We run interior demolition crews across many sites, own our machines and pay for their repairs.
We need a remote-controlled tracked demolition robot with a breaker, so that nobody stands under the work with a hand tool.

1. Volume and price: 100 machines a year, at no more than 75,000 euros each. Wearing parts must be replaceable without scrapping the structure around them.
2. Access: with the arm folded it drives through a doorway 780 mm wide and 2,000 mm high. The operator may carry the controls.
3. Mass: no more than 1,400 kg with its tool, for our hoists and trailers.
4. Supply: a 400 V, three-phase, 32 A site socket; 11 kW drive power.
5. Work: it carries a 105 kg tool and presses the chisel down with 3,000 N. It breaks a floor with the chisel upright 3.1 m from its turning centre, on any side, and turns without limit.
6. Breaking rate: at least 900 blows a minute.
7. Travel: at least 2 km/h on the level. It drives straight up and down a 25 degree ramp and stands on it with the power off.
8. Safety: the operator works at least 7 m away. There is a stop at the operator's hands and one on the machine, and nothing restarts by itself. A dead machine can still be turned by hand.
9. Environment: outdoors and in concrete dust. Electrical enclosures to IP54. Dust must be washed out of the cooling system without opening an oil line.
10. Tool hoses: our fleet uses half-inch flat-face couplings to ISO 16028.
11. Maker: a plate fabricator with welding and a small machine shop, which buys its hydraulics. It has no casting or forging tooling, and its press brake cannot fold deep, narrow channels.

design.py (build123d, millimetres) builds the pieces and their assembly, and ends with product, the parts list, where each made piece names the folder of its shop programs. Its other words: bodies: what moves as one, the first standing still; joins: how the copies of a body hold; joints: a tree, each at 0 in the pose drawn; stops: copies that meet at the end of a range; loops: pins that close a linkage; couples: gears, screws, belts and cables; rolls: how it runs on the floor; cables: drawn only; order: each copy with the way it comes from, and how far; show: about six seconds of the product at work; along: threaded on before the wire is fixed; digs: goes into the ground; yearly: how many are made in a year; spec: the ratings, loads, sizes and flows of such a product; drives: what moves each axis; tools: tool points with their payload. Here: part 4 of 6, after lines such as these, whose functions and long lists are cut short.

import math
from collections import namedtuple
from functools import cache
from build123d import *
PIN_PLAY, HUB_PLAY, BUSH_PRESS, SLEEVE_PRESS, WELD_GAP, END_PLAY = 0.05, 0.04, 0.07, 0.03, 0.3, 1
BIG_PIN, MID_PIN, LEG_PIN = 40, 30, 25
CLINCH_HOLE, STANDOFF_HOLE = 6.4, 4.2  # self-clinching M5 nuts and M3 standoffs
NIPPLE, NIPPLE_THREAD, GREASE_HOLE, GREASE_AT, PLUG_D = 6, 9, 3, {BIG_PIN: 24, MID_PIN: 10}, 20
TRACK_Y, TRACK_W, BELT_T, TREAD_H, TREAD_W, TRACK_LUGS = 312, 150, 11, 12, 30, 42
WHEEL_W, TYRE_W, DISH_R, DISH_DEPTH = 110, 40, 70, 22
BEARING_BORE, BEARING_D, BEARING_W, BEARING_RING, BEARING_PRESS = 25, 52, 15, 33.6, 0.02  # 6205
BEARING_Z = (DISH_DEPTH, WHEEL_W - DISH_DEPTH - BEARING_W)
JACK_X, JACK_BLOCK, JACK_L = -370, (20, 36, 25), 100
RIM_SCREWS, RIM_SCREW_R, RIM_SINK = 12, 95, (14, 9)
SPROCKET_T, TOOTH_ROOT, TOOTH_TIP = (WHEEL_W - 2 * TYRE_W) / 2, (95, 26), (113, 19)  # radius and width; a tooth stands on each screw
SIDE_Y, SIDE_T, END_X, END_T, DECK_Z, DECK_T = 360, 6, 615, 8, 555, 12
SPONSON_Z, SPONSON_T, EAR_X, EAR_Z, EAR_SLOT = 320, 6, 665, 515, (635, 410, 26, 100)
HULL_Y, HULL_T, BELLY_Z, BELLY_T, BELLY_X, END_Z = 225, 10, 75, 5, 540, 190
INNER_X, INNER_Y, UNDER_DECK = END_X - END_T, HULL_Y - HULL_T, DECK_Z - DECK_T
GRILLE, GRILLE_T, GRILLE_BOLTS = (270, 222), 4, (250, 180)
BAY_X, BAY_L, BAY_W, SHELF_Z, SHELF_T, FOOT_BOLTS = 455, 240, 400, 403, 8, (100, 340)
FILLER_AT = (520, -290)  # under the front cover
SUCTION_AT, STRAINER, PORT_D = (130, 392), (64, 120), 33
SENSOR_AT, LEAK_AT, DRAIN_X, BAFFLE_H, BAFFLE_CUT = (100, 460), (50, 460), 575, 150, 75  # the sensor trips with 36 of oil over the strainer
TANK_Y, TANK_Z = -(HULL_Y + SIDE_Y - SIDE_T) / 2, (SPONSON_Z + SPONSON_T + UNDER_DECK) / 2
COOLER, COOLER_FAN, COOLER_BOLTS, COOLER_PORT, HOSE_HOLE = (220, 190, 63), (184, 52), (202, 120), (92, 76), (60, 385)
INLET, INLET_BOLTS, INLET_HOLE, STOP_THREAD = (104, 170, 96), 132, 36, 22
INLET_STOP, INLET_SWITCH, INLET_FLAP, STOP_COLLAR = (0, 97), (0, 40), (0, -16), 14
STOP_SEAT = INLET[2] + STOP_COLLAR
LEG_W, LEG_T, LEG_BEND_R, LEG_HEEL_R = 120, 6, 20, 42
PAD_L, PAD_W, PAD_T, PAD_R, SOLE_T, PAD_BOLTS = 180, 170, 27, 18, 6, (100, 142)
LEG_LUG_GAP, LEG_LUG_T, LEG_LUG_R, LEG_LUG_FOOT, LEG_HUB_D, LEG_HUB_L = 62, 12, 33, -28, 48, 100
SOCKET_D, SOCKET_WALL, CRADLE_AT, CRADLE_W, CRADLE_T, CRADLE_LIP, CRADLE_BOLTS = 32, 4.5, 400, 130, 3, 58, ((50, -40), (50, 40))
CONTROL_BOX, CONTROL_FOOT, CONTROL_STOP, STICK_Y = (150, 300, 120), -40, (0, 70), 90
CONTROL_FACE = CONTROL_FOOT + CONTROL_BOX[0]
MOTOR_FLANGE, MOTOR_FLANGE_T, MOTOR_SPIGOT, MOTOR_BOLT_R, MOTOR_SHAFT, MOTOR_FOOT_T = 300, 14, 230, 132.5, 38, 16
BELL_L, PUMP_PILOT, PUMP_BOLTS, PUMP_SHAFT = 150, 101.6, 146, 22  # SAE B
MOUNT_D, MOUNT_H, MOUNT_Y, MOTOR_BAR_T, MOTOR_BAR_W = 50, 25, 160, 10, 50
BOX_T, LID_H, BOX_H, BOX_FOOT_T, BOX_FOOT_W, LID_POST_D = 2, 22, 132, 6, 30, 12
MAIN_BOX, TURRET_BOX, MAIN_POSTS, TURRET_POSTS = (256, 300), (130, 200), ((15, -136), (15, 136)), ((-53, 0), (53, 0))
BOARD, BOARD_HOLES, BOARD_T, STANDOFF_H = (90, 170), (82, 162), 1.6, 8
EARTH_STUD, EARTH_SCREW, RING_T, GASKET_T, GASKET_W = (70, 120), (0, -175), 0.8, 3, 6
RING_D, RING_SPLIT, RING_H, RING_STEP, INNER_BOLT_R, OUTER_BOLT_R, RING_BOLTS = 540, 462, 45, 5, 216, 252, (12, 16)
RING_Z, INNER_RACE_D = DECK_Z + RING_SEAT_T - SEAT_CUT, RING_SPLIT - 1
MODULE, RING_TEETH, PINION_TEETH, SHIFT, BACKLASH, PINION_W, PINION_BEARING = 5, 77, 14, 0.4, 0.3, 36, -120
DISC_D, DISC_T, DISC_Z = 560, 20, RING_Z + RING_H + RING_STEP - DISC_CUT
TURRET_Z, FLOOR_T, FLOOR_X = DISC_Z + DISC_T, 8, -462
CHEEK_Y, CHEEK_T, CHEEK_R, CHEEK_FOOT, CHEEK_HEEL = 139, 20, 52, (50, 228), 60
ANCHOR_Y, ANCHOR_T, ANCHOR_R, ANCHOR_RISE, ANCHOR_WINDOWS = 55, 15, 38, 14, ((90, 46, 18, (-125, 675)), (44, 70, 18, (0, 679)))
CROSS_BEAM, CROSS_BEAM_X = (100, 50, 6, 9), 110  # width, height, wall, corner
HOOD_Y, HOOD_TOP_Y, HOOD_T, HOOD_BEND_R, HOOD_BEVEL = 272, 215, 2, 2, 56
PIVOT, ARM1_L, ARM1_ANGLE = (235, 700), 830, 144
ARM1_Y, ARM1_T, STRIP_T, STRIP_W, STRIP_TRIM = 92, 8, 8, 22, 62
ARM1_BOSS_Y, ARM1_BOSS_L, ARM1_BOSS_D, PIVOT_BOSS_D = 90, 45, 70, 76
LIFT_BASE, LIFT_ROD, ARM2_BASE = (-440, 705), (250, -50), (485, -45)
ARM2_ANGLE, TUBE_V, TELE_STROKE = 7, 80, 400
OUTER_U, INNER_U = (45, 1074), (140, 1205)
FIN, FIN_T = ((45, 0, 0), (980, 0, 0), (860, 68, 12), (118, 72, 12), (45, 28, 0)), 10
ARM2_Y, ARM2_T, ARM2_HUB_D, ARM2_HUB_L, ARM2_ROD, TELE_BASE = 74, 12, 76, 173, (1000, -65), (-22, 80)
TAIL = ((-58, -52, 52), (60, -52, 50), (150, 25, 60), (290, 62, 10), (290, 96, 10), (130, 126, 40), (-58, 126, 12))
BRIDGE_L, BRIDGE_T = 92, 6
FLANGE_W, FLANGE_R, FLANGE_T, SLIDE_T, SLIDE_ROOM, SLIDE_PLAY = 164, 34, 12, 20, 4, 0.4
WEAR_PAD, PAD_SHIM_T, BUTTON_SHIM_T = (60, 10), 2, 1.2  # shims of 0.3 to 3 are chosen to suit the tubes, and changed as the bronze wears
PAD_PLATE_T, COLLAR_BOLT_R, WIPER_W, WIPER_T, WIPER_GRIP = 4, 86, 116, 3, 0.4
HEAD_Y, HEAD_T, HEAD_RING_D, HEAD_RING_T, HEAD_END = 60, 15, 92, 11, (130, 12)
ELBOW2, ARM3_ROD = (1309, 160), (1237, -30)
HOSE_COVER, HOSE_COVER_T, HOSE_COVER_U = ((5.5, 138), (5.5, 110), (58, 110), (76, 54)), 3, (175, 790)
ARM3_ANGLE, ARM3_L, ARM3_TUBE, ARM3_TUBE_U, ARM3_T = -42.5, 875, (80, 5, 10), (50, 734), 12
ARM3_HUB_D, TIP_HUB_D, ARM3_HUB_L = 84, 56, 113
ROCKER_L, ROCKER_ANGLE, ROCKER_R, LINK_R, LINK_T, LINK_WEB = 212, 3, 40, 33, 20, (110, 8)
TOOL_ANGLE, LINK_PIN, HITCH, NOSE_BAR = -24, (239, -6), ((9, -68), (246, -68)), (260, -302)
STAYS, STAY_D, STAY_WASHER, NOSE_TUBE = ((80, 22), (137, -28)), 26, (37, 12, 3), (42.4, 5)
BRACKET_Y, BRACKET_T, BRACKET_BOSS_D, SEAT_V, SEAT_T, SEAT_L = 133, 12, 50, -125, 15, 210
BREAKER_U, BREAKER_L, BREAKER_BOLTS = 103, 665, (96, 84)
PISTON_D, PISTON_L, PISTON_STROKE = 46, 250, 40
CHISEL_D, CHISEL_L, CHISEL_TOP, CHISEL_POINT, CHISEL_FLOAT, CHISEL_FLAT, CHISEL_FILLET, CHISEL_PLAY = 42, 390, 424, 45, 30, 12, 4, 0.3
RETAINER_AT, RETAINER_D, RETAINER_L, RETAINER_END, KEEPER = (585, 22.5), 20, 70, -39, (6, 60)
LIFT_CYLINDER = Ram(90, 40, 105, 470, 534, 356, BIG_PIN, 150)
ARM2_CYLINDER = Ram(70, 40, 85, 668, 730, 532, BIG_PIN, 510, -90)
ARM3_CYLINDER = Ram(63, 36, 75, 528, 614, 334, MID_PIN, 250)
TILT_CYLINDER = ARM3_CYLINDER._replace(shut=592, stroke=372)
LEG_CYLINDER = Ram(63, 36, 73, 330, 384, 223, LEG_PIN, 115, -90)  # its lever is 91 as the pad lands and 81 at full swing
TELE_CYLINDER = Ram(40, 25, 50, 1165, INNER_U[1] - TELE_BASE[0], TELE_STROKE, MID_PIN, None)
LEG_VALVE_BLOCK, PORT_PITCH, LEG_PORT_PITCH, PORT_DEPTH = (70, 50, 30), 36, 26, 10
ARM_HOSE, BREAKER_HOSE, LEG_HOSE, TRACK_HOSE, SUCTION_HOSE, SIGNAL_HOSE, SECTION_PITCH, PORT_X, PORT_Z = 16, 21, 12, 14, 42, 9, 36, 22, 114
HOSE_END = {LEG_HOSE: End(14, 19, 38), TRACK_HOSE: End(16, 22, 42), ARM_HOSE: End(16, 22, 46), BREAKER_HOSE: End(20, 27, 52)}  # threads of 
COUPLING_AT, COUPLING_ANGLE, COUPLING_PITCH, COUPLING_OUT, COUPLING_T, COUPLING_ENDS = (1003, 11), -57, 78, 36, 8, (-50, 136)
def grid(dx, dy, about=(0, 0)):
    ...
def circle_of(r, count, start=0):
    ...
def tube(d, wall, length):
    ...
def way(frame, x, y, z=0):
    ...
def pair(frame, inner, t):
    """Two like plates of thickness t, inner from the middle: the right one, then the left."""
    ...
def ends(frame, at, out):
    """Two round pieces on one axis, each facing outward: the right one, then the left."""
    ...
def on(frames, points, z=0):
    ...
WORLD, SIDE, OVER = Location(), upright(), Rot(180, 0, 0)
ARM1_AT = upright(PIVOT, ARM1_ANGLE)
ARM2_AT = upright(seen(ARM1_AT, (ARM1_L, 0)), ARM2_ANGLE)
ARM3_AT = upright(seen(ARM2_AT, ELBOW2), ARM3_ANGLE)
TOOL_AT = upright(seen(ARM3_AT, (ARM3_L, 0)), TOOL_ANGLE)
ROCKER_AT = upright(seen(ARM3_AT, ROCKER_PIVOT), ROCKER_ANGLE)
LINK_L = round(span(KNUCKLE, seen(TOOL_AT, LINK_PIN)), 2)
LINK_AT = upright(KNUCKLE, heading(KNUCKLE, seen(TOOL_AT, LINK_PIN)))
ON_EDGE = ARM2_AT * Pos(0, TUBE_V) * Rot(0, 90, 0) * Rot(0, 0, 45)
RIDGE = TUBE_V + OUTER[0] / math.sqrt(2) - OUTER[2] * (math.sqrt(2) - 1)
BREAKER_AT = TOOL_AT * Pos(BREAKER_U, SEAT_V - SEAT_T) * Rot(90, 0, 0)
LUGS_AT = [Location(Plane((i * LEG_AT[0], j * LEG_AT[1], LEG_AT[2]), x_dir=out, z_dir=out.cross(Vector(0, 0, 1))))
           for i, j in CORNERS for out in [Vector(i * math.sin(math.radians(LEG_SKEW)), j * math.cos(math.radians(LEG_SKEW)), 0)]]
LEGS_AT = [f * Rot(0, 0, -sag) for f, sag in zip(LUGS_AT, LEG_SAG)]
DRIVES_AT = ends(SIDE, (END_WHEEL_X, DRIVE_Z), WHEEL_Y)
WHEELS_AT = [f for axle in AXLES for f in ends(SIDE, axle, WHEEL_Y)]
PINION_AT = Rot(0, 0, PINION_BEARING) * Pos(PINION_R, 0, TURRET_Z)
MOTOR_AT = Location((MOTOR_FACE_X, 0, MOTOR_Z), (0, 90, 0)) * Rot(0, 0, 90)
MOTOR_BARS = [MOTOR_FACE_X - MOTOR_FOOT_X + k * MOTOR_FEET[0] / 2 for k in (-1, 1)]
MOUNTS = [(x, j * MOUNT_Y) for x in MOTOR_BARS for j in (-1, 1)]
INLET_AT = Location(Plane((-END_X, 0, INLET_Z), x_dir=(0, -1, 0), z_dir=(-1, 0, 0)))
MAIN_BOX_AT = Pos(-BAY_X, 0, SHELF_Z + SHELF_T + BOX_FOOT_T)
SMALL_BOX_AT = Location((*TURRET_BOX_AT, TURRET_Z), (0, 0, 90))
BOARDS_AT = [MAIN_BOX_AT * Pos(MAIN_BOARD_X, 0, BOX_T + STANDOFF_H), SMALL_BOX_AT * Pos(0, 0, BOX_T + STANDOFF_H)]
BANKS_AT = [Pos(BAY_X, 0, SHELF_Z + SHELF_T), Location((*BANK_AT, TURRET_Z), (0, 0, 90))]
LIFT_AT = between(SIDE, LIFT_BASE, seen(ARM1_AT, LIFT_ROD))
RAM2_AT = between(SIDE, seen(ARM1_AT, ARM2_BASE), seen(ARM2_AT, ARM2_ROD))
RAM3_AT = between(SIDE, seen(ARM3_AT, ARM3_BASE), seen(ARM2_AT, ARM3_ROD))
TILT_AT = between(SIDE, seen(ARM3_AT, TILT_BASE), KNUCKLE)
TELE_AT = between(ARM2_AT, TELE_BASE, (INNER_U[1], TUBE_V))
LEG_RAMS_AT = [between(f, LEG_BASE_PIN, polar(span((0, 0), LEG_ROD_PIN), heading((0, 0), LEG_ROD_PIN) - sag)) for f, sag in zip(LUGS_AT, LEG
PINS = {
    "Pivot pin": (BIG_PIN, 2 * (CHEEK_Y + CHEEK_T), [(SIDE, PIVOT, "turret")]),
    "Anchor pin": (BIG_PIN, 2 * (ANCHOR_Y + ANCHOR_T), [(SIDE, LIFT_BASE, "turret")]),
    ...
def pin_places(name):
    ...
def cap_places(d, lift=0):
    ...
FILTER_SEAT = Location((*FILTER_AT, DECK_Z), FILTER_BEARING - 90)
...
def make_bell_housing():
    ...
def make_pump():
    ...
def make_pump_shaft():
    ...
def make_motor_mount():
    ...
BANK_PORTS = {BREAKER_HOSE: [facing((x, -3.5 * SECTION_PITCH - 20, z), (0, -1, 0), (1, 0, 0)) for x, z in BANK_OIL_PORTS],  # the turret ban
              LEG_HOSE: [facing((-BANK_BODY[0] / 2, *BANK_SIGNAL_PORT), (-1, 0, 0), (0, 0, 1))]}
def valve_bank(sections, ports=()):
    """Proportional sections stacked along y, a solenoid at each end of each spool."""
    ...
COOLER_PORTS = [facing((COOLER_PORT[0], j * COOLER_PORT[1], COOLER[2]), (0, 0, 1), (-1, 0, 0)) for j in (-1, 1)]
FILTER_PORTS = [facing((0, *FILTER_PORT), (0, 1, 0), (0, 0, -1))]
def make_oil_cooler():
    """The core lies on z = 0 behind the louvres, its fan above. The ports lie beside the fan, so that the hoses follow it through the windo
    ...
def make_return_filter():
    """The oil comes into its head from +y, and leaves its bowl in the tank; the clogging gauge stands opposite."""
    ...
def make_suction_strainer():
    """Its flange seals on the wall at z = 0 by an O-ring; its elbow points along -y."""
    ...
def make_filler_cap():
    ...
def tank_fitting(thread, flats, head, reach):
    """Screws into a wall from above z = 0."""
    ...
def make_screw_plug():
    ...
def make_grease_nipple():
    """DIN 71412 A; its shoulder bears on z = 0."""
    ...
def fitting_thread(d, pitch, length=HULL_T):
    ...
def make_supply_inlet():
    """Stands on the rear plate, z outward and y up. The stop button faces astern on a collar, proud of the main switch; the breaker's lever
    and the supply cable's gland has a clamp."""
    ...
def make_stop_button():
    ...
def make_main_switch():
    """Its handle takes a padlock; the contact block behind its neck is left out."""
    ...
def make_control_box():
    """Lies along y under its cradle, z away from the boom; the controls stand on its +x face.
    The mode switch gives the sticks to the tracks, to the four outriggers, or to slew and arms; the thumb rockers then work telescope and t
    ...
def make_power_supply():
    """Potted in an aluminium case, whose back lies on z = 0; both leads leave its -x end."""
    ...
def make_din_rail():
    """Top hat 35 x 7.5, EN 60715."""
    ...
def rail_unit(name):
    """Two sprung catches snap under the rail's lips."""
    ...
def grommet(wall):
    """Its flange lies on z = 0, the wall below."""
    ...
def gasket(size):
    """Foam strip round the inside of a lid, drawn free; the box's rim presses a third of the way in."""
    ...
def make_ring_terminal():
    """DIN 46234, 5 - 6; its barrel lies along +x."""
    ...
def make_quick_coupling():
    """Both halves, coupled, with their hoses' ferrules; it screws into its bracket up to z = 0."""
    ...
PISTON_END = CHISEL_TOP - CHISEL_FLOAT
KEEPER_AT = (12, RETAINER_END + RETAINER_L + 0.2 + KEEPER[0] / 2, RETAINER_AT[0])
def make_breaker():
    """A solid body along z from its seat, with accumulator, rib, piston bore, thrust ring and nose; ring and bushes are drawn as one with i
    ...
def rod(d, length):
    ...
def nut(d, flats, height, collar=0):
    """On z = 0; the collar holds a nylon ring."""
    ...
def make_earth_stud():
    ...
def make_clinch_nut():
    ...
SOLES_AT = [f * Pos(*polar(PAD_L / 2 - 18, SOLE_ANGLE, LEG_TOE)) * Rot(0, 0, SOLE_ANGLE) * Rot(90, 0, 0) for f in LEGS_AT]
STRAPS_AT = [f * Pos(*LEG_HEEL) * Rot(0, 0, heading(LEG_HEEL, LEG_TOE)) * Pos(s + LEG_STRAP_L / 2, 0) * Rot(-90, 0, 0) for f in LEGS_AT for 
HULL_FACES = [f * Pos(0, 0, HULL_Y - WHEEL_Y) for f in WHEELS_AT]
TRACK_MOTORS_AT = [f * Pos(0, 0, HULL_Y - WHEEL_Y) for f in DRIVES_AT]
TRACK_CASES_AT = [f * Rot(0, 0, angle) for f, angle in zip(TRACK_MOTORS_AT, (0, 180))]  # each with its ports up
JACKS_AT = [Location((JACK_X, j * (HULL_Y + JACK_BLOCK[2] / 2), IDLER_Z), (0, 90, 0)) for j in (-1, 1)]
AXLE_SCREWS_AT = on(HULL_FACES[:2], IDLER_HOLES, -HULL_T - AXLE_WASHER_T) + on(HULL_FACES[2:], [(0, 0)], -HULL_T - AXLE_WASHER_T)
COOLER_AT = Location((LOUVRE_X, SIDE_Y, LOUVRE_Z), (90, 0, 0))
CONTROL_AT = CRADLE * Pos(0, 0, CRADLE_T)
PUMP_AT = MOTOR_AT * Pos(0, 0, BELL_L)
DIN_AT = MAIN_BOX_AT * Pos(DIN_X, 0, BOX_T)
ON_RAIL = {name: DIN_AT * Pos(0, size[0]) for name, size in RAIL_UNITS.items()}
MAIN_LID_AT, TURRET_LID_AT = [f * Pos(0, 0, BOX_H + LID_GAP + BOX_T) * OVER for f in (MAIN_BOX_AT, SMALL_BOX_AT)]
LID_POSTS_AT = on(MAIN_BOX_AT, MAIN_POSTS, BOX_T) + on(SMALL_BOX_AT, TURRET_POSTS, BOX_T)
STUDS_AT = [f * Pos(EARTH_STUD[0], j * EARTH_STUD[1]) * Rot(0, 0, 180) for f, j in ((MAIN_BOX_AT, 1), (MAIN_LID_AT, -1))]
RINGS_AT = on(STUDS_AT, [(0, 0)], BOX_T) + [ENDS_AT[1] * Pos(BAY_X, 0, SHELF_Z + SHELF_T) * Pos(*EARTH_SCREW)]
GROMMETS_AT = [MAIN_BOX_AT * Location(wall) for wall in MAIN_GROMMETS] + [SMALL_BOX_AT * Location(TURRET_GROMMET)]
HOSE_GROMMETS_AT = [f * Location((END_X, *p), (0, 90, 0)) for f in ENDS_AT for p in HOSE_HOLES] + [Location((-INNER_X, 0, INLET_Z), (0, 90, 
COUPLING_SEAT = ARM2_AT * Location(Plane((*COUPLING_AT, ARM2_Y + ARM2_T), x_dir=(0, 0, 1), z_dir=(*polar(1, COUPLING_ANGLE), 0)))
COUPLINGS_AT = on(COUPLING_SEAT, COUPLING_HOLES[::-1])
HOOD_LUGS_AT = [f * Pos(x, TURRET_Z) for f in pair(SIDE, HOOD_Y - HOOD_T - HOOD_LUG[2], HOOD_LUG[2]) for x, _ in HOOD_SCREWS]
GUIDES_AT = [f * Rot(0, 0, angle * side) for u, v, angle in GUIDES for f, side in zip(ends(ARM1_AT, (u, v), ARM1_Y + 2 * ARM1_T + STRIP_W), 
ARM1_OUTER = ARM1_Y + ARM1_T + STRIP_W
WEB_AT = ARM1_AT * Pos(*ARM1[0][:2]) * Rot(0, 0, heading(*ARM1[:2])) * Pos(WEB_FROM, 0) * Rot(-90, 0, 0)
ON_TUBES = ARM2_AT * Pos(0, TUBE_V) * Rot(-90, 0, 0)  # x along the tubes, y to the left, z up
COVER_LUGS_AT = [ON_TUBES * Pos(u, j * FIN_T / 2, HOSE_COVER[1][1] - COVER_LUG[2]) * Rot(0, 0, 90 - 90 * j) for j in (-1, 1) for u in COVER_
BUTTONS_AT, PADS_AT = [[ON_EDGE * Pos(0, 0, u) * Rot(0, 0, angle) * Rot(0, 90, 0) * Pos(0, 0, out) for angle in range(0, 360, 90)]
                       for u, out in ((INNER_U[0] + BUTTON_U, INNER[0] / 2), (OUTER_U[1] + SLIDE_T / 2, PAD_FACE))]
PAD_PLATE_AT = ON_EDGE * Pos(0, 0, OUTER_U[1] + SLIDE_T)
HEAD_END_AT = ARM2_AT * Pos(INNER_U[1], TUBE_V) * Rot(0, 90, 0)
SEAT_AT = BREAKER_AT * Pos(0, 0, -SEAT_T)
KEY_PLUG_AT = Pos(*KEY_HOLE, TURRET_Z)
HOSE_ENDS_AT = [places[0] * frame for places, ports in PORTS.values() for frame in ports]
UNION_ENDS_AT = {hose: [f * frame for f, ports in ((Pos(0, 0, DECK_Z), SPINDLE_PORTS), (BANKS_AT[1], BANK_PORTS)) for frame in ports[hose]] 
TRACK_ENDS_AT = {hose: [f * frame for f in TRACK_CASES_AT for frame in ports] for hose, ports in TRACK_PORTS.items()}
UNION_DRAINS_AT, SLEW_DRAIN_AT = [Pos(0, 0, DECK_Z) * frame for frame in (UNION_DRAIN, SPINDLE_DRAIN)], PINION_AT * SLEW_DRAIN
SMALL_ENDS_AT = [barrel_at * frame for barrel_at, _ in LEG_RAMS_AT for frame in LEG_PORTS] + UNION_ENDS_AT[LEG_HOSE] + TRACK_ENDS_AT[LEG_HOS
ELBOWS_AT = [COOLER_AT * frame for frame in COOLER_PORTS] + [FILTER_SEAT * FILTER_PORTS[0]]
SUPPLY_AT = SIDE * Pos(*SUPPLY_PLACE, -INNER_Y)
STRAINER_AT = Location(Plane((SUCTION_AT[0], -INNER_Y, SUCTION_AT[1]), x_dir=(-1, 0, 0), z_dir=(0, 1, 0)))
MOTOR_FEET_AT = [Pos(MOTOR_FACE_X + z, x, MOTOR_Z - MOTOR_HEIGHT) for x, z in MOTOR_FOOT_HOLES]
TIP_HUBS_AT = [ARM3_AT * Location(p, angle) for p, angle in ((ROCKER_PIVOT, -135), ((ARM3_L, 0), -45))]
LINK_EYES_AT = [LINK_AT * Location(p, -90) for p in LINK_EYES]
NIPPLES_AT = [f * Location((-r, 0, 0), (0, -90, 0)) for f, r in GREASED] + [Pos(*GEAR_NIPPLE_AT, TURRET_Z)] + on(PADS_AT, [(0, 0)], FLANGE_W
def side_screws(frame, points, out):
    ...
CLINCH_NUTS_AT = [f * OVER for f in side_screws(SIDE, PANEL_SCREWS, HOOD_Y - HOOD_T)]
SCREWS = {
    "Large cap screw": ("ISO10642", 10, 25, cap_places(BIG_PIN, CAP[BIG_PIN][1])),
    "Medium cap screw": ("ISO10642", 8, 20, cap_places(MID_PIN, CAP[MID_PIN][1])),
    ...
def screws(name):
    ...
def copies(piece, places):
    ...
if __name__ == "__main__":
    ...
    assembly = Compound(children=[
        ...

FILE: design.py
        CONTROL_AT * make_control_box(),  # Control box-1
        INLET_AT * make_supply_inlet(),  # Supply inlet-1
        INLET_AT * Pos(*INLET_SWITCH, INLET[2]) * make_main_switch(),  # Main switch-1
        *copies(make_stop_button(), [INLET_AT * Pos(*INLET_STOP, STOP_SEAT), CONTROL_AT * Location((CONTROL_FACE, *CONTROL_STOP), (0, 90, 0))]),  # Stop button
        *copies(make_track(), [SIDE * Pos(0, 0, -j * TRACK_Y) for j in (-1, 1)]),  # Track
        *copies(make_idler_axle(), HULL_FACES[:2]),  # Idler axle
        *copies(make_axle(), HULL_FACES[2:]),  # Axle
        *copies(make_axle_washer(), AXLE_SCREWS_AT),  # Axle washer
        *copies(make_wheel(), WHEELS_AT),  # Wheel
        *copies(make_tyre(), [f * Pos(0, 0, z) for f in WHEELS_AT for z in (0, WHEEL_W - TYRE_W)]),  # Tyre
        *copies(make_bearing_inner(), [f * Pos(0, 0, z) for f in WHEELS_AT for z in BEARING_Z]),  # Bearing inner ring
        *copies(make_bearing_outer(), [f * Pos(0, 0, z) for f in WHEELS_AT for z in BEARING_Z]),  # Bearing outer ring
        *copies(make_bearing_spacer(), on(WHEELS_AT, [(0, 0)], BEARING_Z[0] + BEARING_W)),  # Bearing spacer
        *copies(make_end_washer(), on(WHEELS_AT, [(0, 0)], BEARING_Z[1] + BEARING_W)),  # End washer
        *copies(make_wheel_cap(), on(WHEELS_AT, [(0, 0)], WHEEL_W - DISH_DEPTH)),  # Wheel cap
        *copies(nut(12, 18, 10.8), on(JACKS_AT, [(0, 0)], JACK_BLOCK[0])),  # Lock nut
        *copies(make_track_motor(), TRACK_CASES_AT),  # Track motor
        *copies(make_track_shaft(), TRACK_MOTORS_AT),  # Track motor shaft
        *copies(make_hose_end(TRACK_HOSE), TRACK_ENDS_AT[TRACK_HOSE]),  # Track hose end
        *copies(make_drive_hub(), on(DRIVES_AT, [(0, 0)], WHEEL_W - DISH_DEPTH)),  # Drive hub
        *copies(make_drive_wheel(), DRIVES_AT),  # Drive wheel
        *copies(make_sprocket(), [f * Pos(0, 0, TYRE_W + k * SPROCKET_T) for f in DRIVES_AT for k in (1, 0)]),  # Sprocket
        *copies(make_drive_rim(), DRIVES_AT),  # Drive rim
        *copies(make_hub_washer(), on(TRACK_MOTORS_AT, [(0, 0)], HUB_FACE)),  # Hub washer
        *copies(make_right_leg_half(), LEGS_AT),  # Right leg half
        *copies(make_left_leg_half(), LEGS_AT),  # Left leg half
        *copies(make_leg_strap(), STRAPS_AT),  # Leg strap
        *copies(make_leg_boss(), [e for f, p, _ in PINS["Leg pin"][2] for e in ends(f, p, LEG_W / 2)]),  # Leg boss
        *copies(make_sole(), SOLES_AT),  # Sole
        *copies(make_pad_backing(), on(SOLES_AT, [(0, 0)], SOLE_T)),  # Pad backing
        *copies(make_pad(), on(SOLES_AT, [(0, 0)], SOLE_T)),  # Pad

        *copies(barrel(LEG_CYLINDER, LEG_LUG_GAP - 2 * END_PLAY, ON_TOP, 2, LEG_PORTS, LEG_HOSE, LEG_VALVE_BLOCK), [f for f, _ in LEG_RAMS_AT]),  # Leg cylinder
        *copies(piston_rod(LEG_CYLINDER, LEG_W - 2 * LEG_T - 2 * END_PLAY), [f for _, f in LEG_RAMS_AT]),  # Leg cylinder rod
        *copies(make_motor_mount(), on(WORLD, MOUNTS, BELLY_Z + BELLY_T)),  # Motor mount
        *copies(make_motor_bar(), [Pos(x, 0, BELLY_Z + BELLY_T + MOUNT_H) for x in MOTOR_BARS]),  # Motor bar
        *copies(nut(10, 16, 8.4, 3), on(MOTOR_FEET_AT, [(0, 0)], MOTOR_FOOT_T)),  # Motor foot nut
        MOTOR_AT * make_motor(),  # Motor-1
        MOTOR_AT * make_motor_rotor(),  # Motor rotor-1
        MOTOR_AT * make_coupling(),  # Coupling-1
        MOTOR_AT * make_bell_housing(),  # Bell housing-1
        PUMP_AT * make_pump(),  # Pump-1
        PUMP_AT * make_pump_shaft(),  # Pump shaft-1
        BANKS_AT[0] * valve_bank(6),  # Chassis valve bank-1
        COOLER_AT * make_oil_cooler(),  # Oil cooler-1
        COOLER_AT * Pos(0, 0, -GRILLE_T) * make_grille(),  # Grille-1
        FILTER_SEAT * make_return_filter(),  # Return filter-1
        Pos(*FILLER_AT, DECK_Z) * make_filler_cap(),  # Filler cap-1
        STRAINER_AT * make_suction_strainer(),  # Suction strainer-1
        *copies(make_elbow_hose_end(), ELBOWS_AT),  # Elbow hose end
        SIDE * Pos(*SENSOR_AT, INNER_Y) * OVER * tank_fitting(PLUG_D, 27, 30, 70),  # Oil sensor-1
        SIDE * Pos(*LEAK_AT, INNER_Y) * OVER * tank_fitting(PLUG_D, 27, 24, 20),  # Leak oil union-1
        *copies(make_screw_plug(), [Pos(DRAIN_X, TANK_Y, SPONSON_Z) * OVER, KEY_PLUG_AT]),  # Screw plug
        MAIN_BOX_AT * make_main_box(),  # Main box-1
        *copies(make_main_box_end(), pair(MAIN_BOX_AT * SIDE, MAIN_BOX[1] / 2 - BOX_T, BOX_T)),  # Main box end
        *copies(make_lid_post(), LID_POSTS_AT),  # Lid post
        *copies(make_box_foot(), on(MAIN_BOX_AT, [(i * FOOT_BOLTS[0] / 2, 0) for i in (-1, 1)], -BOX_FOOT_T)),  # Box foot
        MAIN_LID_AT * make_main_lid(),  # Main lid-1
        MAIN_LID_AT * Pos(0, 0, BOX_T) * gasket(MAIN_BOX),  # Main gasket-1
        *copies(make_earth_stud(), STUDS_AT),  # Earth stud
        *copies(make_ring_terminal(), RINGS_AT),  # Ring terminal
        *copies(nut(5, 8, 4.7, 1.5), on(RINGS_AT[:2], [(0, 0)], RING_T)),  # Earth nut
        DIN_AT * make_din_rail(),  # DIN rail-1
        ON_RAIL["Fuse terminals"] * rail_unit("Fuse terminals"),  # Fuse terminals-1
        ON_RAIL["Phase relay"] * rail_unit("Phase relay"),  # Phase relay-1
        ON_RAIL["Safety relay"] * rail_unit("Safety relay"),  # Safety relay-1
        ON_RAIL["Line contactor"] * rail_unit("Line contactor"),  # Line contactor-1
        ON_RAIL["Terminal block"] * rail_unit("Terminal block"),  # Terminal block-1
        ON_RAIL["Motor starter"] * rail_unit("Motor starter"),  # Motor starter-1
        ON_RAIL["Control fuses"] * rail_unit("Control fuses"),  # Control fuses-1
        ON_RAIL["Supply terminals"] * rail_unit("Supply terminals"),  # Supply terminals-1
        ON_RAIL["Fan fuse"] * rail_unit("Fan fuse"),  # Fan fuse-1
        SUPPLY_AT * make_power_supply(),  # Power supply-1
        *copies(grommet(BOX_T), GROMMETS_AT),  # Cable grommet
        *copies(grommet(END_T), HOSE_GROMMETS_AT),  # Hose grommet
        *copies(tube(STANDOFF_HOLE, 0.6, STANDOFF_H + BOX_T), on(BOARDS_AT, grid(*BOARD_HOLES), -STANDOFF_H - BOX_T)),  # Standoff
        *copies(make_valve_board(), BOARDS_AT),  # Valve board
        Pos(0, 0, DECK_Z) * make_union_body(),  # Rotary union-1
        Pos(0, 0, DECK_Z) * make_union_spindle(),  # Union spindle-1
        Location((0, 0, RING_Z), (0, 0, PINION_BEARING)) * make_slew_inner(),  # Slew ring inner race-1
        Pos(0, 0, RING_Z) * make_slew_outer(),  # Slew ring outer race-1
        Pos(0, 0, DISC_Z) * make_turret_disc(),  # Turret disc-1
        Pos(0, 0, TURRET_Z - FLOOR_T) * make_turret_floor(),  # Turret floor-1
        *copies(make_turret_cheek(), pair(SIDE, CHEEK_Y, CHEEK_T)),  # Turret cheek
        *copies(make_anchor(), pair(SIDE, ANCHOR_Y, ANCHOR_T)),  # Anchor
        SIDE * Pos(CROSS_BEAM_X, TURRET_Z + CROSS_BEAM[1] / 2, -CHEEK_Y) * make_cross_beam(),  # Cross beam-1
        *copies(make_hood_lug(), HOOD_LUGS_AT),  # Hood lug
        Pos(0, 0, DECK_Z + UNION_SHOULDER) * make_union_driver(),  # Union driver-1
        PINION_AT * make_slew_motor(),  # Slew motor-1
        PINION_AT * make_slew_shaft(),  # Slew motor shaft-1
        PINION_AT * Pos(0, 0, PINION_TOP - PINION_W) * make_pinion(),  # Pinion-1
        SLEW_DRAIN_AT * make_elbow_hose_end(LEG_HOSE),  # Small elbow hose end-1
        BANKS_AT[1] * valve_bank(7, BANK_PORTS),  # Turret valve bank-1
        SMALL_BOX_AT * make_turret_box(),  # Turret box-1
        *copies(make_turret_box_end(), pair(SMALL_BOX_AT * Location(Plane.YZ), TURRET_BOX[0] / 2 - BOX_T, BOX_T)),  # Turret box end
        TURRET_LID_AT * make_turret_lid(),  # Turret lid-1
        TURRET_LID_AT * Pos(0, 0, BOX_T) * gasket(TURRET_BOX),  # Turret gasket-1
        SIDE * make_hood_shell(),  # Hood shell-1
        SIDE * Pos(0, 0, -HOOD_Y) * make_left_hood_side(),  # Left hood side-1
        SIDE * Pos(0, 0, HOOD_Y) * make_right_hood_side(),  # Right hood side-1
        *copies(make_hood_panel(), pair(SIDE, HOOD_Y, 1.5)),  # Hood panel
        *copies(make_clinch_nut(), CLINCH_NUTS_AT),  # Clinch nut
        LIFT_AT[0] * barrel(LIFT_CYLINDER, 2 * (ANCHOR_Y - END_PLAY), ON_TOP, 2, PORTS["Lift cylinder"][1]),  # Lift cylinder-1
        LIFT_AT[1] * piston_rod(LIFT_CYLINDER, 2 * (ARM1_BOSS_Y - END_PLAY)),  # Lift cylinder rod-1
        *copies(make_arm_1_plate(), pair(ARM1_AT, ARM1_Y, ARM1_T) + pair(ARM1_AT, ARM1_OUTER, ARM1_T)),  # Arm 1 plate
        *copies(make_front_strip(), pair(ARM1_AT, ARM1_Y + ARM1_T, STRIP_W)),  # Front strip
        *copies(make_rear_strip(), pair(ARM1_AT, ARM1_Y + ARM1_T, STRIP_W)),  # Rear strip
        WEB_AT * make_arm_1_web(),  # Arm 1 web-1
        ARM1_AT * Pos(0, 0, -ARM1_Y) * make_torque_tube(),  # Torque tube-1
        *copies(make_pivot_boss(), ends(ARM1_AT, (0, 0), ARM1_BOSS_Y)),  # Pivot boss
        *copies(make_arm_1_boss(), [f for p in (LIFT_ROD, ARM2_BASE, (ARM1_L, 0)) for f in ends(ARM1_AT, p, ARM1_BOSS_Y)]),  # Arm 1 boss
        *copies(make_hose_guide(), GUIDES_AT),  # Hose guide
        RAM2_AT[0] * barrel(ARM2_CYLINDER, 2 * (ARM1_BOSS_Y - END_PLAY), ARM2_VALVE, 9, PORTS["Arm 2 cylinder"][1]),  # Arm 2 cylinder-1
        RAM2_AT[1] * piston_rod(ARM2_CYLINDER, 2 * (ARM2_Y - END_PLAY)),  # Arm 2 cylinder rod-1
        ON_EDGE * Pos(0, 0, OUTER_U[0]) * make_outer_tube(),  # Outer tube-1
        ARM2_AT * Pos(0, RIDGE, -FIN_T / 2) * make_fin(),  # Fin-1
        *copies(make_tail_cheek(), pair(ARM2_AT, ARM2_Y, ARM2_T)),  # Tail cheek
        ON_TUBES * Pos(OUTER_U[0] - BRIDGE_L / 2, 0, TAIL[-1][1] - TUBE_V - BRIDGE_T) * make_tail_bridge(),  # Tail bridge-1
        ON_TUBES * Pos(OUTER_U[0] - BRIDGE_T, 0) * Location(Plane.YZ) * make_tail_cap(),  # Tail cap-1
        ARM2_AT * Pos(0, 0, -ARM2_HUB_L / 2) * make_arm_2_hub(),  # Arm 2 hub-1
        *copies(make_arm_2_lug(), pair(ARM2_AT, ARM2_Y, ARM2_T)),  # Arm 2 lug
        COUPLING_SEAT * Pos(0, 0, -COUPLING_T) * make_coupling_bracket(),  # Coupling bracket-1
        *copies(make_quick_coupling(), COUPLINGS_AT),  # Quick coupling
        ON_EDGE * Pos(0, 0, OUTER_U[1] - FLANGE_T) * make_collar_flange(),  # Collar flange-1
        *copies(make_cover_lug(), COVER_LUGS_AT),  # Cover lug
        ON_EDGE * Pos(0, 0, OUTER_U[1]) * make_slide_collar(),  # Slide collar-1
        *copies(make_wear_pad(), PADS_AT),  # Wear pad
        *copies(make_pad_shim(), on(PADS_AT, [(0, 0)], WEAR_PAD[1])),  # Pad shim
        PAD_PLATE_AT * make_pad_plate(),  # Pad plate-1
        PAD_PLATE_AT * Pos(0, 0, PAD_PLATE_T) * make_wiper(),  # Wiper-1
        ON_TUBES * Pos(HOSE_COVER_U[0], 0) * make_right_hose_cover(),  # Right hose cover-1
        ON_TUBES * Pos(HOSE_COVER_U[0], 0) * make_left_hose_cover(),  # Left hose cover-1
        TELE_AT[0] * make_telescope_barrel(),  # Telescope cylinder-1
        TELE_AT[1] * piston_rod(TELE_CYLINDER, 0),  # Telescope cylinder rod-1
        ON_EDGE * Pos(0, 0, INNER_U[0]) * make_inner_tube(),  # Inner tube-1
        *copies(make_button_shim(), BUTTONS_AT),  # Button shim
        *copies(make_slide_button(), on(BUTTONS_AT, [(0, 0)], BUTTON_SHIM_T)),  # Slide button
        HEAD_END_AT * make_head_end(),  # Head end-1
        *copies(make_head_plate(), pair(ARM2_AT, HEAD_Y, HEAD_T)),  # Head plate
        *copies(make_head_ring(), ends(ARM2_AT, ELBOW2, HEAD_Y + HEAD_T)),  # Head ring
        ARM3_AT * Location((ARM3_TUBE_U[0], 0, 0), (0, 90, 0)) * make_arm_3_tube(),  # Arm 3 tube-1
        *copies(make_elbow_cheek(), pair(ARM3_AT, ARM3_TUBE[0] / 2, ARM3_T)),  # Elbow cheek
        *copies(make_tip_cheek(), pair(ARM3_AT, ARM3_TUBE[0] / 2, ARM3_T)),  # Tip cheek
        ARM3_AT * Pos(0, 0, -ARM3_HUB_L / 2) * make_arm_3_hub(),  # Arm 3 hub-1
        *copies(make_tip_hub(), on(TIP_HUBS_AT, [(0, 0)], -ARM3_HUB_L / 2)),  # Tip hub
        RAM3_AT[0] * barrel(ARM3_CYLINDER, ARM3_TUBE[0] - 2 * END_PLAY, ARM3_VALVE, 10, PORTS["Arm 3 cylinder"][1]),  # Arm 3 cylinder-1
        RAM3_AT[1] * piston_rod(ARM3_CYLINDER, 2 * (HEAD_Y - END_PLAY)),  # Arm 3 cylinder rod-1
        TILT_AT[0] * barrel(TILT_CYLINDER, ARM3_TUBE[0] - 2 * END_PLAY, TILT_VALVE, 10, PORTS["Tilt cylinder"][1]),  # Tilt cylinder-1
        TILT_AT[1] * piston_rod(TILT_CYLINDER, ARM3_HUB_L - 2 * (LINK_T + END_PLAY)),  # Tilt cylinder rod-1
        *copies(make_rocker(), pair(ROCKER_AT, HEAD_Y, HEAD_T)),  # Rocker
        *copies(make_hose_end(), HOSE_ENDS_AT),  # Hose end
        *copies(make_hose_end(LEG_HOSE), SMALL_ENDS_AT),  # Small hose end
        *copies(make_hose_end(BREAKER_HOSE), UNION_ENDS_AT[BREAKER_HOSE]),  # Large hose end
        *copies(make_link_plate(), pair(LINK_AT, ARM3_HUB_L / 2 - LINK_T, LINK_T)),  # Link plate
        LINK_AT * Location((LINK_L / 2, LINK_R, 0), (90, 0, 0)) * make_link_web(),  # Link web-1
        *copies(make_holder_plate(), pair(TOOL_AT, HEAD_Y, HEAD_T)),  # Holder plate
        *copies(make_holder_stay(), on(TOOL_AT, STAYS, -HEAD_Y)),  # Holder stay
        *copies(tube(*STAY_WASHER), side_screws(TOOL_AT, STAYS, HEAD_Y + HEAD_T)),  # Stay washer
        *copies(make_bracket_plate(), pair(TOOL_AT, BRACKET_Y, BRACKET_T)),  # Bracket plate
        *copies(make_bracket_boss(), [f for p in HITCH for f in ends(TOOL_AT, p, HEAD_Y + HEAD_T + END_PLAY / 2)]),  # Bracket boss
        TOOL_AT * Pos(*NOSE_BAR, -BRACKET_Y) * make_nose_tube(),  # Nose tube-1
        SEAT_AT * make_breaker_seat(),  # Breaker seat-1
        BREAKER_AT * make_breaker(),  # Breaker-1
        BREAKER_AT * Pos(0, 0, PISTON_END - PISTON_L) * rod(PISTON_D - 0.06, PISTON_L),  # Breaker piston-1
        BREAKER_AT * Pos(0, 0, CHISEL_TOP) * make_chisel(),  # Chisel-1
        BREAKER_AT * Location((RETAINER_AT[1], RETAINER_END, RETAINER_AT[0]), (-90, 0, 0)) * rod(RETAINER_D, RETAINER_L),  # Retainer pin-1
        BREAKER_AT * Location(KEEPER_AT, (0, 90, 0)) * Pos(0, 0, -KEEPER[1] / 2) * tube(KEEPER[0], 1.2, KEEPER[1]),  # Keeper pin-1
        *copies(make_pivot_pin(), pin_places("Pivot pin")),  # Pivot pin
        *copies(make_anchor_pin(), pin_places("Anchor pin")),  # Anchor pin
        *copies(make_arm_1_pin(), pin_places("Arm 1 pin")),  # Arm 1 pin
        *copies(make_arm_2_pin(), pin_places("Arm 2 pin")),  # Arm 2 pin
        *copies(make_tail_pin(), pin_places("Tail pin")),  # Tail pin
        *copies(make_arm_3_pin(), pin_places("Arm 3 pin")),  # Arm 3 pin
        *copies(make_linkage_pin(), pin_places("Linkage pin")),  # Linkage pin
        *copies(make_bracket_pin(), pin_places("Bracket pin")),  # Bracket pin
        *copies(make_leg_pin(), pin_places("Leg pin")),  # Leg pin
        *copies(make_lug_pin(), pin_places("Lug pin")),  # Lug pin
        *copies(expander(BIG_PIN), cap_places(BIG_PIN)),  # Large sleeve
        *copies(expander(MID_PIN), cap_places(MID_PIN)),  # Medium sleeve
        *copies(expander(LEG_PIN), cap_places(LEG_PIN)),  # Small sleeve
        *copies(make_large_cap(), cap_places(BIG_PIN)),  # Large cap
        *copies(make_medium_cap(), cap_places(MID_PIN)),  # Medium cap
        *copies(make_small_cap(), cap_places(LEG_PIN) + [PINION_AT * Pos(0, 0, PINION_TOP - PINION_W) * OVER]),  # Small cap
        *copies(make_large_bush(), ends(ARM1_AT, (0, 0), ARM1_BOSS_Y + ARM1_BOSS_L) + ends(ARM2_AT, (0, 0), ARM2_HUB_L / 2) + ends(ARM3_AT, (0, 0), ARM3_HUB_L / 2)),  # Large bush
        *copies(make_medium_bush(), [f for frame in TIP_HUBS_AT + LINK_EYES_AT for f in ends(frame, (0, 0), ARM3_HUB_L / 2)]),  # Medium bush
        *copies(make_small_bush(), [f for frame in LUGS_AT for f in ends(frame, (0, 0), LEG_HUB_L / 2)]),  # Small bush
        *copies(make_grease_nipple(), NIPPLES_AT),  # Grease nipple
        *screws("Large cap screw"),  # Large cap screw
        *screws("Medium cap screw"),  # Medium cap screw
        *screws("Small cap screw"),  # Small cap screw
        *screws("Axle screw, thread lock"),  # Axle screw, thread lock
        *screws("Wheel screw, thread lock"),  # Wheel screw, thread lock
        *screws("Wheel cap screw"),  # Wheel cap screw
        *screws("Jack screw"),  # Jack screw
        *screws("Track motor screw"),  # Track motor screw
        *screws("Rim screw, thread lock"),  # Rim screw, thread lock
        *screws("Hub screw"),  # Hub screw
        *screws("Shaft screw, thread lock"),  # Shaft screw, thread lock
        *screws("Pad screw, thread lock"),  # Pad screw, thread lock
        *screws("Belly screw, thread lock"),  # Belly screw, thread lock
        *screws("Mount foot screw, thread lock"),  # Mount foot screw, thread lock
        *screws("Mount head screw"),  # Mount head screw
        *screws("Motor foot screw"),  # Motor foot screw
        *screws("Bell screw"),  # Bell screw
        *screws("Pump screw"),  # Pump screw
        *screws("Cooler screw"),  # Cooler screw
        *screws("Grille screw, thread lock"),  # Grille screw, thread lock
        *screws("Tank screw, thread sealant"),  # Tank screw, thread sealant
        *screws("Strainer screw, thread sealant"),  # Strainer screw, thread sealant
        *screws("Filter screw"),  # Filter screw
        *screws("Bank screw"),  # Bank screw
        *screws("Box screw, thread lock"),  # Box screw, thread lock
        *screws("Turret box screw, thread lock"),  # Turret box screw, thread lock
        *screws("Lid screw, thread lock"),  # Lid screw, thread lock
        *screws("Supply screw, thread lock"),  # Supply screw, thread lock
        *screws("Rail screw, thread lock"),  # Rail screw, thread lock
        *screws("Board screw, thread lock"),  # Board screw, thread lock
        *screws("Inlet screw, thread lock"),  # Inlet screw, thread lock
        *screws("Cover screw, thread lock"),  # Cover screw, thread lock
        *screws("Boom screw"),  # Boom screw
        *screws("Earth screw"),  # Earth screw
        *screws("Union screw"),  # Union screw
        *screws("Driver screw, thread lock"),  # Driver screw, thread lock
        *screws("Peg screw, thread lock"),  # Peg screw, thread lock

        *screws("Inner race screw"),  # Inner race screw
        *screws("Outer race screw"),  # Outer race screw
        *screws("Side race screw"),  # Side race screw
        *screws("Slew motor screw"),  # Slew motor screw
        *screws("Pinion screw, thread lock"),  # Pinion screw, thread lock
        *screws("Panel screw, thread lock"),  # Panel screw, thread lock
        *screws("Hood screw, thread lock"),  # Hood screw, thread lock
        *screws("Collar screw"),  # Collar screw
        *screws("Rod screw"),  # Rod screw
        *screws("Hose cover screw, thread lock"),  # Hose cover screw, thread lock
        *screws("Stay screw"),  # Stay screw
        *screws("Breaker screw"),  # Breaker screw
    ])


# ---------------------------------------------------------------- product
def c(name, *numbers):
    """Names of copies; with no number, the only one."""
    return [f"{name}-{k}" for k in numbers or (1,)]


def upto(name, last, first=1):
    return c(name, *range(first, last + 1))


def batch(name, k, size):
    """The k-th set of size copies."""
    return upto(name, k * size, (k - 1) * size + 1)


def every(name):
    return upto(name, len(SCREWS[name][3]))


def singles(*names):
    return [f"{name}-1" for name in names]


def pairs(*names):
    return [copy for name in names for copy in c(name, 1, 2)]


def halves(k):
    return c("Right leg half", k) + c("Left leg half", k)


def join(kind, some, others):
    return [[a, b, kind] for a in some for b in others]


def join_each(kind, some, others):
    return [[a, b, kind] for a, b in zip(some, others)]


def put(names, direction, travel):
    return [{"put": names, "from": [round(v, 5) for v in direction], "travel": travel}]


def both_sides(names, travel):
    """The first half of names from the right, the rest from the left."""
    return put(names[:len(names) // 2], RIGHT, travel) + put(names[len(names) // 2:], LEFT, travel)


def group(name, *steps):
    return [{"group": name, "steps": [s for some in steps for s in some]}]


def first(*names):
    return [{"put": list(names)}]


def axis_of(frame, sign=1):
    return way(frame, 0, 0, sign)


UP, DOWN, LEFT, RIGHT, AHEAD, ASTERN = (0, 0, 1), (0, 0, -1), (0, 1, 0), (0, -1, 0), (1, 0, 0), (-1, 0, 0)
PIN_SIZES = {BIG_PIN: "Large", MID_PIN: "Medium", LEG_PIN: "Small"}


def pin_set(name, k=1):
    """A pin with its two sleeves, two caps and their screws."""
    d = PINS[name][0]
    number = [(n, j) for n, (size, _, places) in PINS.items() if size == d for j in range(1, len(places) + 1)].index((name, k)) + 1
    return c(name, k) + [copy for piece in ("sleeve", "cap", "cap screw") for copy in batch(f"{PIN_SIZES[d]} {piece}", number, 2)]


def pins_of(body):
    return [copy for name, (_, _, places) in PINS.items() for k, place in enumerate(places, 1) if place[2] == body for copy in pin_set(name, k)]


def fit_pin(name, k=1, sign=1):
    """Pushes the pin home, and locks both its ends."""
    shank, *locks = pin_set(name, k)
    frame = PINS[name][2][k - 1][0]
    return put([shank], axis_of(frame, sign), PINS[name][1] + 5) + [
        s for side in (sign, -sign) for copy, travel in zip(locks[side < 0::2], (15, 15, 30)) for s in put([copy], axis_of(frame, side), travel)]


S355, S235, DC01, CHROME_MOLY = "structural steel S355", "mild steel S235", "steel DC01", "alloy steel 42CrMo4"
YELLOW, HOOD_YELLOW, BROWN, BLACK, GREY, RUST = "#e9b21c paint", "#f6d40e paint", "#46302a paint", "#1e1f23 paint", "#c9c6bb paint", "#74492f paint"
MADE = {
    (S355, BROWN): ["Deck", "Ring seat", "Deck rib", "Right side", "Left side", "Right hull", "Left hull", "End plate", "Rear plate", "Sponson floor", "Tank floor", "Tank baffle", "Tank cover", "Grille", "Shelf", "Belly rail", "Cover post",
                    "Jack block", "Spine", "Leg shelf", "End rib", "Outer lug", "Inner lug", "Leg gusset", "Leg hub", "Boom socket", "Belly hatch", "Belly plate", "Motor bar",
                    "Cable boom", "Cable eye", "Hanger"],
    (S355, RUST): ["Right leg half", "Left leg half", "Leg boss", "Leg strap", "Sole", "Bracket plate", "Bracket boss", "Nose tube", "Breaker seat"],
    (S355, YELLOW): ["Turret disc", "Turret floor", "Turret cheek", "Anchor", "Cross beam", "Hood lug", "Arm 1 plate", "Front strip", "Rear strip", "Arm 1 web", "Torque tube", "Pivot boss",
                     "Arm 1 boss", "Hose guide", "Outer tube", "Fin", "Tail cheek", "Tail bridge", "Tail cap", "Arm 2 hub", "Arm 2 lug", "Coupling bracket", "Collar flange", "Slide collar", "Cover lug", "Inner tube", "Head end",
                     "Head plate", "Head ring", "Arm 3 tube", "Elbow cheek", "Tip cheek", "Arm 3 hub", "Tip hub", "Rocker", "Link plate", "Link web"],
    (S355, "#35312e paint"): ["Holder plate", "Holder stay", "Pad plate"],
    (S355, "zinc steel"): ["Axle washer", "End washer", "Hub washer", "Union driver", "Bearing spacer", "Pad backing"],
    (S235, BROWN): ["Cover", "Rear cover", "Cradle"],
    (S235, BLACK): ["Right hose cover", "Left hose cover"],
    (DC01, HOOD_YELLOW): ["Hood shell", "Left hood side", "Right hood side"],
    (DC01, BLACK): ["Hood panel"],
    (DC01, "light grey paint"): ["Main box", "Main box end", "Main lid", "Turret box", "Turret box end", "Turret lid"],
    (S235, "light grey paint"): ["Box foot", "Lid post"],
    ("hardened shaft steel", "blackened steel"): list(PINS),
    (CHROME_MOLY, "zinc steel"): ["Axle", "Idler axle"],
    (CHROME_MOLY, "#7d644a paint"): ["Chisel"],
    ("steel C45", "#54463c paint"): [f"{size} cap" for size in PIN_SIZES.values()],
    ("steel C45", GREY): ["Drive hub", "Sprocket"],
    ("case-hardening steel 16MnCr5", "blackened steel"): ["Pinion"],
    ("aluminium 6061-T6", GREY): ["Wheel", "Wheel cap", "Drive wheel", "Drive rim"],
    ("phosphor bronze", "bronze"): ["Large bush", "Medium bush", "Small bush", "Wear pad", "Slide button"],
    (DC01, "zinc steel"): ["Pad shim", "Button shim"],
    ("rubber NBR", "black rubber"): ["Wiper", "Tank gasket"],
    ("rubber NR", "#4a4846 rubber"): ["Tyre"],
    ("rubber NR", "#9c9a62 rubber"): ["Pad"],
    ("FR4", "green"): ["Valve board"],
}


def unit(name, *parts, finish=BLACK, moving="chrome", material="steel"):
    """A bought unit: each part is (piece, grams) or (piece, grams, threads), the fixed one first."""
    return {p[0]: {"bought": name, "material": material, "finish": moving if k else finish, "grams": p[1], **({"threads": p[2]} if len(p) > 2 else {})} for k, p in enumerate(parts)}


def ram(piece, size, barrel_grams, rod_grams, finish="#55403a paint", *threads):
    name = f"{piece.lower()}: hydraulic cylinder, bore {size.bore} mm, rod {size.rod}, stroke {size.stroke}, 180 bar, with load-holding valve" + ", bushed eyes and grease nipples" * bool(size.valve)
    ports = port_threads(PORTS[piece][1]) if piece in PORTS else port_threads(LEG_PORTS, LEG_HOSE)
    return unit(name, (piece, barrel_grams, ports), (piece + " rod", rod_grams, *threads), finish=finish)


def all_ports(ports):
    return [thread for hose, frames in ports.items() for thread in port_threads(frames, hose)]


def end_thread(hose):
    return fitting_thread(HOSE_END[hose].thread, 1.5, PORT_DEPTH)


def stop_thread(start, end, male=False):
    return [{"male": male, "d": STOP_THREAD, "pitch": 1, "from": start, "to": end}]


BRAKE_VALVE = "built-in counterbalance and shuttle valve that releases the brake from either working line at 20 bar and vents it to the case at rest, case drain port M14 x 1.5"
BOUGHT = {
    **{name: {"bought": f"{kind} M{d}x{length}", "finish": "black zinc steel" if kind == "ISO10642" or name in ("Wheel cap screw", "Hub screw", "Rim screw, thread lock") else "zinc steel"} for name, (kind, d, length, _) in SCREWS.items()},
    "Lock nut": {"bought": "ISO4032 M12"},
    "Boom nut": {"bought": "ISO7040 M8"},
    "Motor foot nut": {"bought": "ISO7040 M10"},
    "Earth nut": {"bought": "ISO7040 M5"},
    "Earth stud": {"bought": "STUD M5x10"},
    "Clinch nut": {"bought": "CLINCH M5"},
    "Standoff": {"bought": "STANDOFF M3x10"},
    "Bearing inner ring": {"bought": "BEARING 6205"},  # 6205-2RS, sealed and greased for life
    "Bearing outer ring": {"bought": "BEARING 6205"},
    **{f"{size} sleeve": {"bought": f"slit expansion sleeve {d} for a pivot pin with tapered ends", "material": "steel", "finish": "zinc steel", "grams": round(0.48 * d)} for d, size in PIN_SIZES.items()},
    **unit(f"steel-corded rubber track belt {TRACK_W} wide, pitch 62.6, {TRACK_LUGS} lugs with steel cores", ("Track", 11500), finish="#77736a rubber", material="rubber"),
    **unit(f"hydraulic orbital wheel motor 250 cm3, with spring brake 600 N m, {BRAKE_VALVE}", ("Track motor", 9500, all_ports(TRACK_PORTS)),
           ("Track motor shaft", 1500, tapped(10, [(0, 0)], HUB_FACE - 1, HUB_FACE - 26))),
    **unit("hydraulic orbital slew motor 250 cm3, SAE A, splined shaft 6 x 28 x 34 on taper roller bearings for 15 kN, with spring brake 450 N m, crossover relief valves 120 bar, "
           f"{BRAKE_VALVE}, and hand screws for brake release and bypass",
           ("Slew motor", 8000, port_threads([SLEW_DRAIN], LEG_HOSE)), ("Slew motor shaft", 800, tapped(8, [(0, 0)], PINION_TOP - PINION_W + 1, PINION_TOP - PINION_W + 22))),
    **unit("four-point ball slewing ring bearing 540, inner gear module 5, 77 teeth, sealed", ("Slew ring inner race", 16700),
           ("Slew ring outer race", 20300, tapped(12, OUTER_BOLTS, RING_STEP + RING_H, RING_STEP + RING_H - 26)), finish=BROWN, moving=BROWN),
    **unit("hydraulic rotary union, 4 ways (pressure, return, load signal, case drain), with slip ring 6 x 10 A", ("Rotary union", 6500, port_threads([UNION_DRAIN], LEG_HOSE)),
           ("Union spindle", 4500, tapped(8, DRIVER_HOLES, UNION_SHOULDER, UNION_SHOULDER - 18) + all_ports(SPINDLE_PORTS) + port_threads([SPINDLE_DRAIN], LEG_HOSE))),
    **unit("induction motor 400 V 11 kW 1460 rpm, IEC 132 B35, with thermistor", ("Motor", 50000), ("Motor rotor", 22000), finish="#39516b paint", moving="steel"),
    **unit("load-sensing axial piston pump 28 cm3 with pressure and power control, 180 bar, SAE B", ("Pump", 13000), ("Pump shaft", 1000)),
    **unit("jaw coupling size 38 with elastomer star", ("Coupling", 1200), finish="aluminium", material="aluminium"),
    **unit("bell housing 300 for SAE B", ("Bell housing", 3800, tapped(12, PUMP_HOLES, BELL_L, BELL_L - 22) + tapped(12, circle_of(MOTOR_BOLT_R, 4, 45), 0, 16)), finish="aluminium", material="aluminium"),
    **unit("anti-vibration mount 50 x 25, tapped M10 in both steel ends", ("Motor mount", 130, tapped(10, [(0, 0)], MOUNT_H, 0)), finish="black rubber"),
    **unit("load-sensing proportional valve bank with relief valve and normally open dump valve, 6 sections, motor spools for the tracks, 24 V solenoids 0.7 A wired to one plug", ("Chassis valve bank", 12000)),
    **unit("load-sensing proportional valve bank, 7 sections, motor spool for the slew, 24 V solenoids 0.7 A wired to one junction box", ("Turret valve bank", 14000, all_ports(BANK_PORTS))),
    **unit("oil cooler 100 W/K with fan 24 V 90 W and its thermostat", ("Oil cooler", 5200, tapped(6, grid(*COOLER_BOLTS), 0, 16) + port_threads(COOLER_PORTS, BREAKER_HOSE)), material="aluminium"),
    **unit("tank-top return filter 10 micron with clogging gauge", ("Return filter", 1300, port_threads(FILTER_PORTS, BREAKER_HOSE)), finish="#b4c8d6 paint", material="aluminium"),
    **unit("filler cap M33 x 2 with dipstick and a breather valve of 0.35 bar, which keeps the oil in on slopes", ("Filler cap", 180, fitting_thread(PORT_D, 2))),
    **unit("flanged suction strainer 100 L/min with O-ring and elbow for a hose of 32 bore", ("Suction strainer", 1100), finish="zinc steel"),
    **unit("hose union M20 x 1.5 for leak oil", ("Leak oil union", 90, fitting_thread(PLUG_D, 1.5)), finish="zinc steel"),
    **unit("crimped hose end with adaptor M14 x 1.5, for a hose of 1/4 inch", ("Small hose end", 55, end_thread(LEG_HOSE)), finish="zinc steel"),
    **unit("crimped hose end with adaptor M16 x 1.5, for a hose of 5/16 inch", ("Track hose end", 75, end_thread(TRACK_HOSE)), finish="zinc steel"),
    **unit("crimped hose end with adaptor M16 x 1.5, for a hose of 3/8 inch", ("Hose end", 85, end_thread(ARM_HOSE)), finish="zinc steel"),
    **unit("crimped hose end with adaptor M20 x 1.5, for a hose of 1/2 inch", ("Large hose end", 150, end_thread(BREAKER_HOSE)), finish="zinc steel"),
    **unit("crimped 90 degree hose end with swivel nut and adaptor M20 x 1.5, for a hose of 1/2 inch", ("Elbow hose end", 250, end_thread(BREAKER_HOSE)), finish="zinc steel"),
    **unit("crimped 90 degree hose end with swivel nut and adaptor M14 x 1.5, for a hose of 1/4 inch", ("Small elbow hose end", 85, end_thread(LEG_HOSE)), finish="zinc steel"),
    **unit("large washer M12, ISO 7093", ("Stay washer", 22), finish="black zinc steel"),
    **unit("screw plug M20 x 1.5 with its seal, DIN 910", ("Screw plug", 65, fitting_thread(PLUG_D, 1.5)), finish="zinc steel"),
    **unit("grease nipple M6, DIN 71412 A", ("Grease nipple", 3, fitting_thread(NIPPLE, 1, 5.5)), finish="zinc steel"),
    **unit("wing screw M6 x 12, DIN 316", ("Wing screw", 12, fitting_thread(6, 1, 12)), finish="zinc steel"),
    **unit("ring terminal M5 for an earth wire of 6 mm2", ("Ring terminal", 2), finish="tin", material="copper"),
    **unit("self-adhesive EPDM foam gasket strip 6 x 3, 1.2 m", ("Main gasket", 4), finish="black rubber", material="foam"),
    **unit("self-adhesive EPDM foam gasket strip 6 x 3, 0.7 m", ("Turret gasket", 3), finish="black rubber", material="foam"),
    **unit("rubber grommet for a hole of 32 in 2 mm sheet", ("Cable grommet", 8), finish="black rubber", material="rubber EPDM"),
    **unit("rubber grommet for a hole of 32 in 8 mm plate", ("Hose grommet", 10), finish="black rubber", material="rubber EPDM"),
    **unit("flat-face quick coupling 1/2 inch, ISO 16028, bulkhead thread M33 x 2", ("Quick coupling", 800, fitting_thread(PORT_D, 2)), finish="zinc steel"),
    **unit("oil level and temperature sensor M20 x 1.5", ("Oil sensor", 120, fitting_thread(PLUG_D, 1.5)), finish="brass"),
    **unit("supply inlet box 400 V, IP65, with residual current circuit breaker 32 A, curve D, 30 mA, strain relief gland and earth stud",
           ("Supply inlet", 1900, stop_thread((*INLET_STOP, STOP_SEAT), (*INLET_STOP, STOP_SEAT - 30)) + stop_thread((*INLET_SWITCH, INLET[2]), (*INLET_SWITCH, INLET[2] - 30))),
           finish="#8f99a3 paint", material="aluminium"),
    **unit("main switch 3 poles 32 A, lockable, for a hole of 22 mm", ("Main switch", 180, stop_thread((0, 0, 0), (0, 0, -30), True)), finish="red plastic", material="plastic"),
    **unit("emergency stop button 22 mm, two break contacts", ("Stop button", 60, stop_thread((0, 0, 0), (0, 0, -30), True)), finish="red plastic", material="plastic"),
    **unit("remote control box with two proportional joysticks, each with thumb rocker and trigger, mode switch (drive, outriggers, work), start and motor stop buttons, two warning lamps, RS-485, lead 20 m",
           ("Control box", 4100, tapped(6, CRADLE_BOLTS, 0, 14) + stop_thread((CONTROL_FACE, *CONTROL_STOP), (CONTROL_FACE - 30, *CONTROL_STOP))), finish="#8d8674 paint", material="aluminium"),
    **unit("DIN rail 35 x 7.5 x 280", ("DIN rail", 85), finish="zinc steel"),
    **unit("three fuse terminals with fuses 2 A 500 V, clip on DIN rail", ("Fuse terminals", 75), finish="grey plastic", material="plastic"),
    **unit("safety relay 24 V, two channels with cross-fault detection, feedback loop and monitored start, three contacts 6 A, clips on DIN rail", ("Safety relay", 190), finish="yellow plastic", material="plastic"),
    **unit("contactor 25 A, low-consumption coil 24 V 2.4 W, with mirror contact, clips on DIN rail", ("Line contactor", 400), finish="dark grey plastic", material="plastic"),
    **unit("two fuse terminals with quick fuses of 6 A and 2 A for 24 V, clip on DIN rail", ("Control fuses", 50), finish="grey plastic", material="plastic"),
    **unit("fuse terminal with fuse 5 A for 24 V, clips on DIN rail", ("Fan fuse", 25), finish="grey plastic", material="plastic"),
    **unit("phase sequence relay 400 V with two contacts, clips on DIN rail", ("Phase relay", 120), finish="grey plastic", material="plastic"),
    **unit("contactor 25 A, low-consumption coil 24 V 2.4 W, with mirror contact, electronic overload and thermistor relay with a dry trip contact, clips on DIN rail", ("Motor starter", 620), finish="dark grey plastic", material="plastic"),
    **unit("potted power supply 400 V to 24 V 13 A, IP67, for a case of 90 C, with earthed case and two leads", ("Power supply", 2000), finish="aluminium", material="aluminium"),
    **unit("terminal block 6 x 2.5 mm2 for 24 V, its 0 V bonded to the rail, clips on DIN rail", ("Supply terminals", 70), finish="grey plastic", material="plastic"),
    **unit("terminal block 4 x 6 mm2, its earth terminal bonded to the rail, clips on DIN rail", ("Terminal block", 110), finish="grey plastic", material="plastic"),
    **unit("hydraulic breaker: percussion cylinder with piston, valve and thrust ring, 25 L/min at 125 bar, 1000 blows a minute", ("Breaker", 56000, tapped(16, grid(*BREAKER_BOLTS), 0, 30)), ("Breaker piston", 3250), finish=YELLOW),
    **unit(f"hardened dowel pin {RETAINER_D} x {RETAINER_L}, ISO 8734 A", ("Retainer pin", 172), finish="steel"),
    **unit(f"spring pin {KEEPER[0]} x {KEEPER[1]}, ISO 8752", ("Keeper pin", 8), finish="blackened steel"),
    **ram("Leg cylinder", LEG_CYLINDER, 4300, 3500, BLACK),
    **ram("Lift cylinder", LIFT_CYLINDER, 13500, 7900),
    **ram("Arm 2 cylinder", ARM2_CYLINDER, 12800, 8500),
    **ram("Telescope cylinder", TELE_CYLINDER, 9500, 4700, YELLOW, [{"male": False, "d": 12, "pitch": 1.75, "from": [0, 0, 0], "to": [-28, 0, 0]}]),
    **ram("Arm 3 cylinder", ARM3_CYLINDER, 8200, 5600),
    **ram("Tilt cylinder", TILT_CYLINDER, 8200, 5200),
}

SIDES = ("right", "left")
WHEEL_NAMES = [f"{side} {name}" for name in ("idler", "rear road wheel", "front road wheel") for side in SIDES]
DRIVE_NAMES = [f"{side} track" for side in SIDES]
TURRET_WELDED = singles("Turret disc", "Turret floor", "Cross beam") + pairs("Turret cheek", "Anchor") + upto("Hood lug", 4)
BODIES = {
    "chassis": ["Deck-1"],
    **{name: c("Wheel", k) + c("Wheel cap", k) + batch("Tyre", k, 2) + batch("Bearing outer ring", k, 2) + batch("Wheel cap screw", k, 4) for k, name in enumerate(WHEEL_NAMES, 1)},
    **{name: [f"{piece}-{k}" for piece in ("Track motor shaft", "Drive hub", "Drive wheel", "Drive rim", "Hub washer", "Shaft screw, thread lock")]
       + batch("Sprocket", k, 2) + batch("Rim screw, thread lock", k, RIM_SCREWS) + batch("Hub screw", k, 5) for k, name in enumerate(DRIVE_NAMES, 1)},
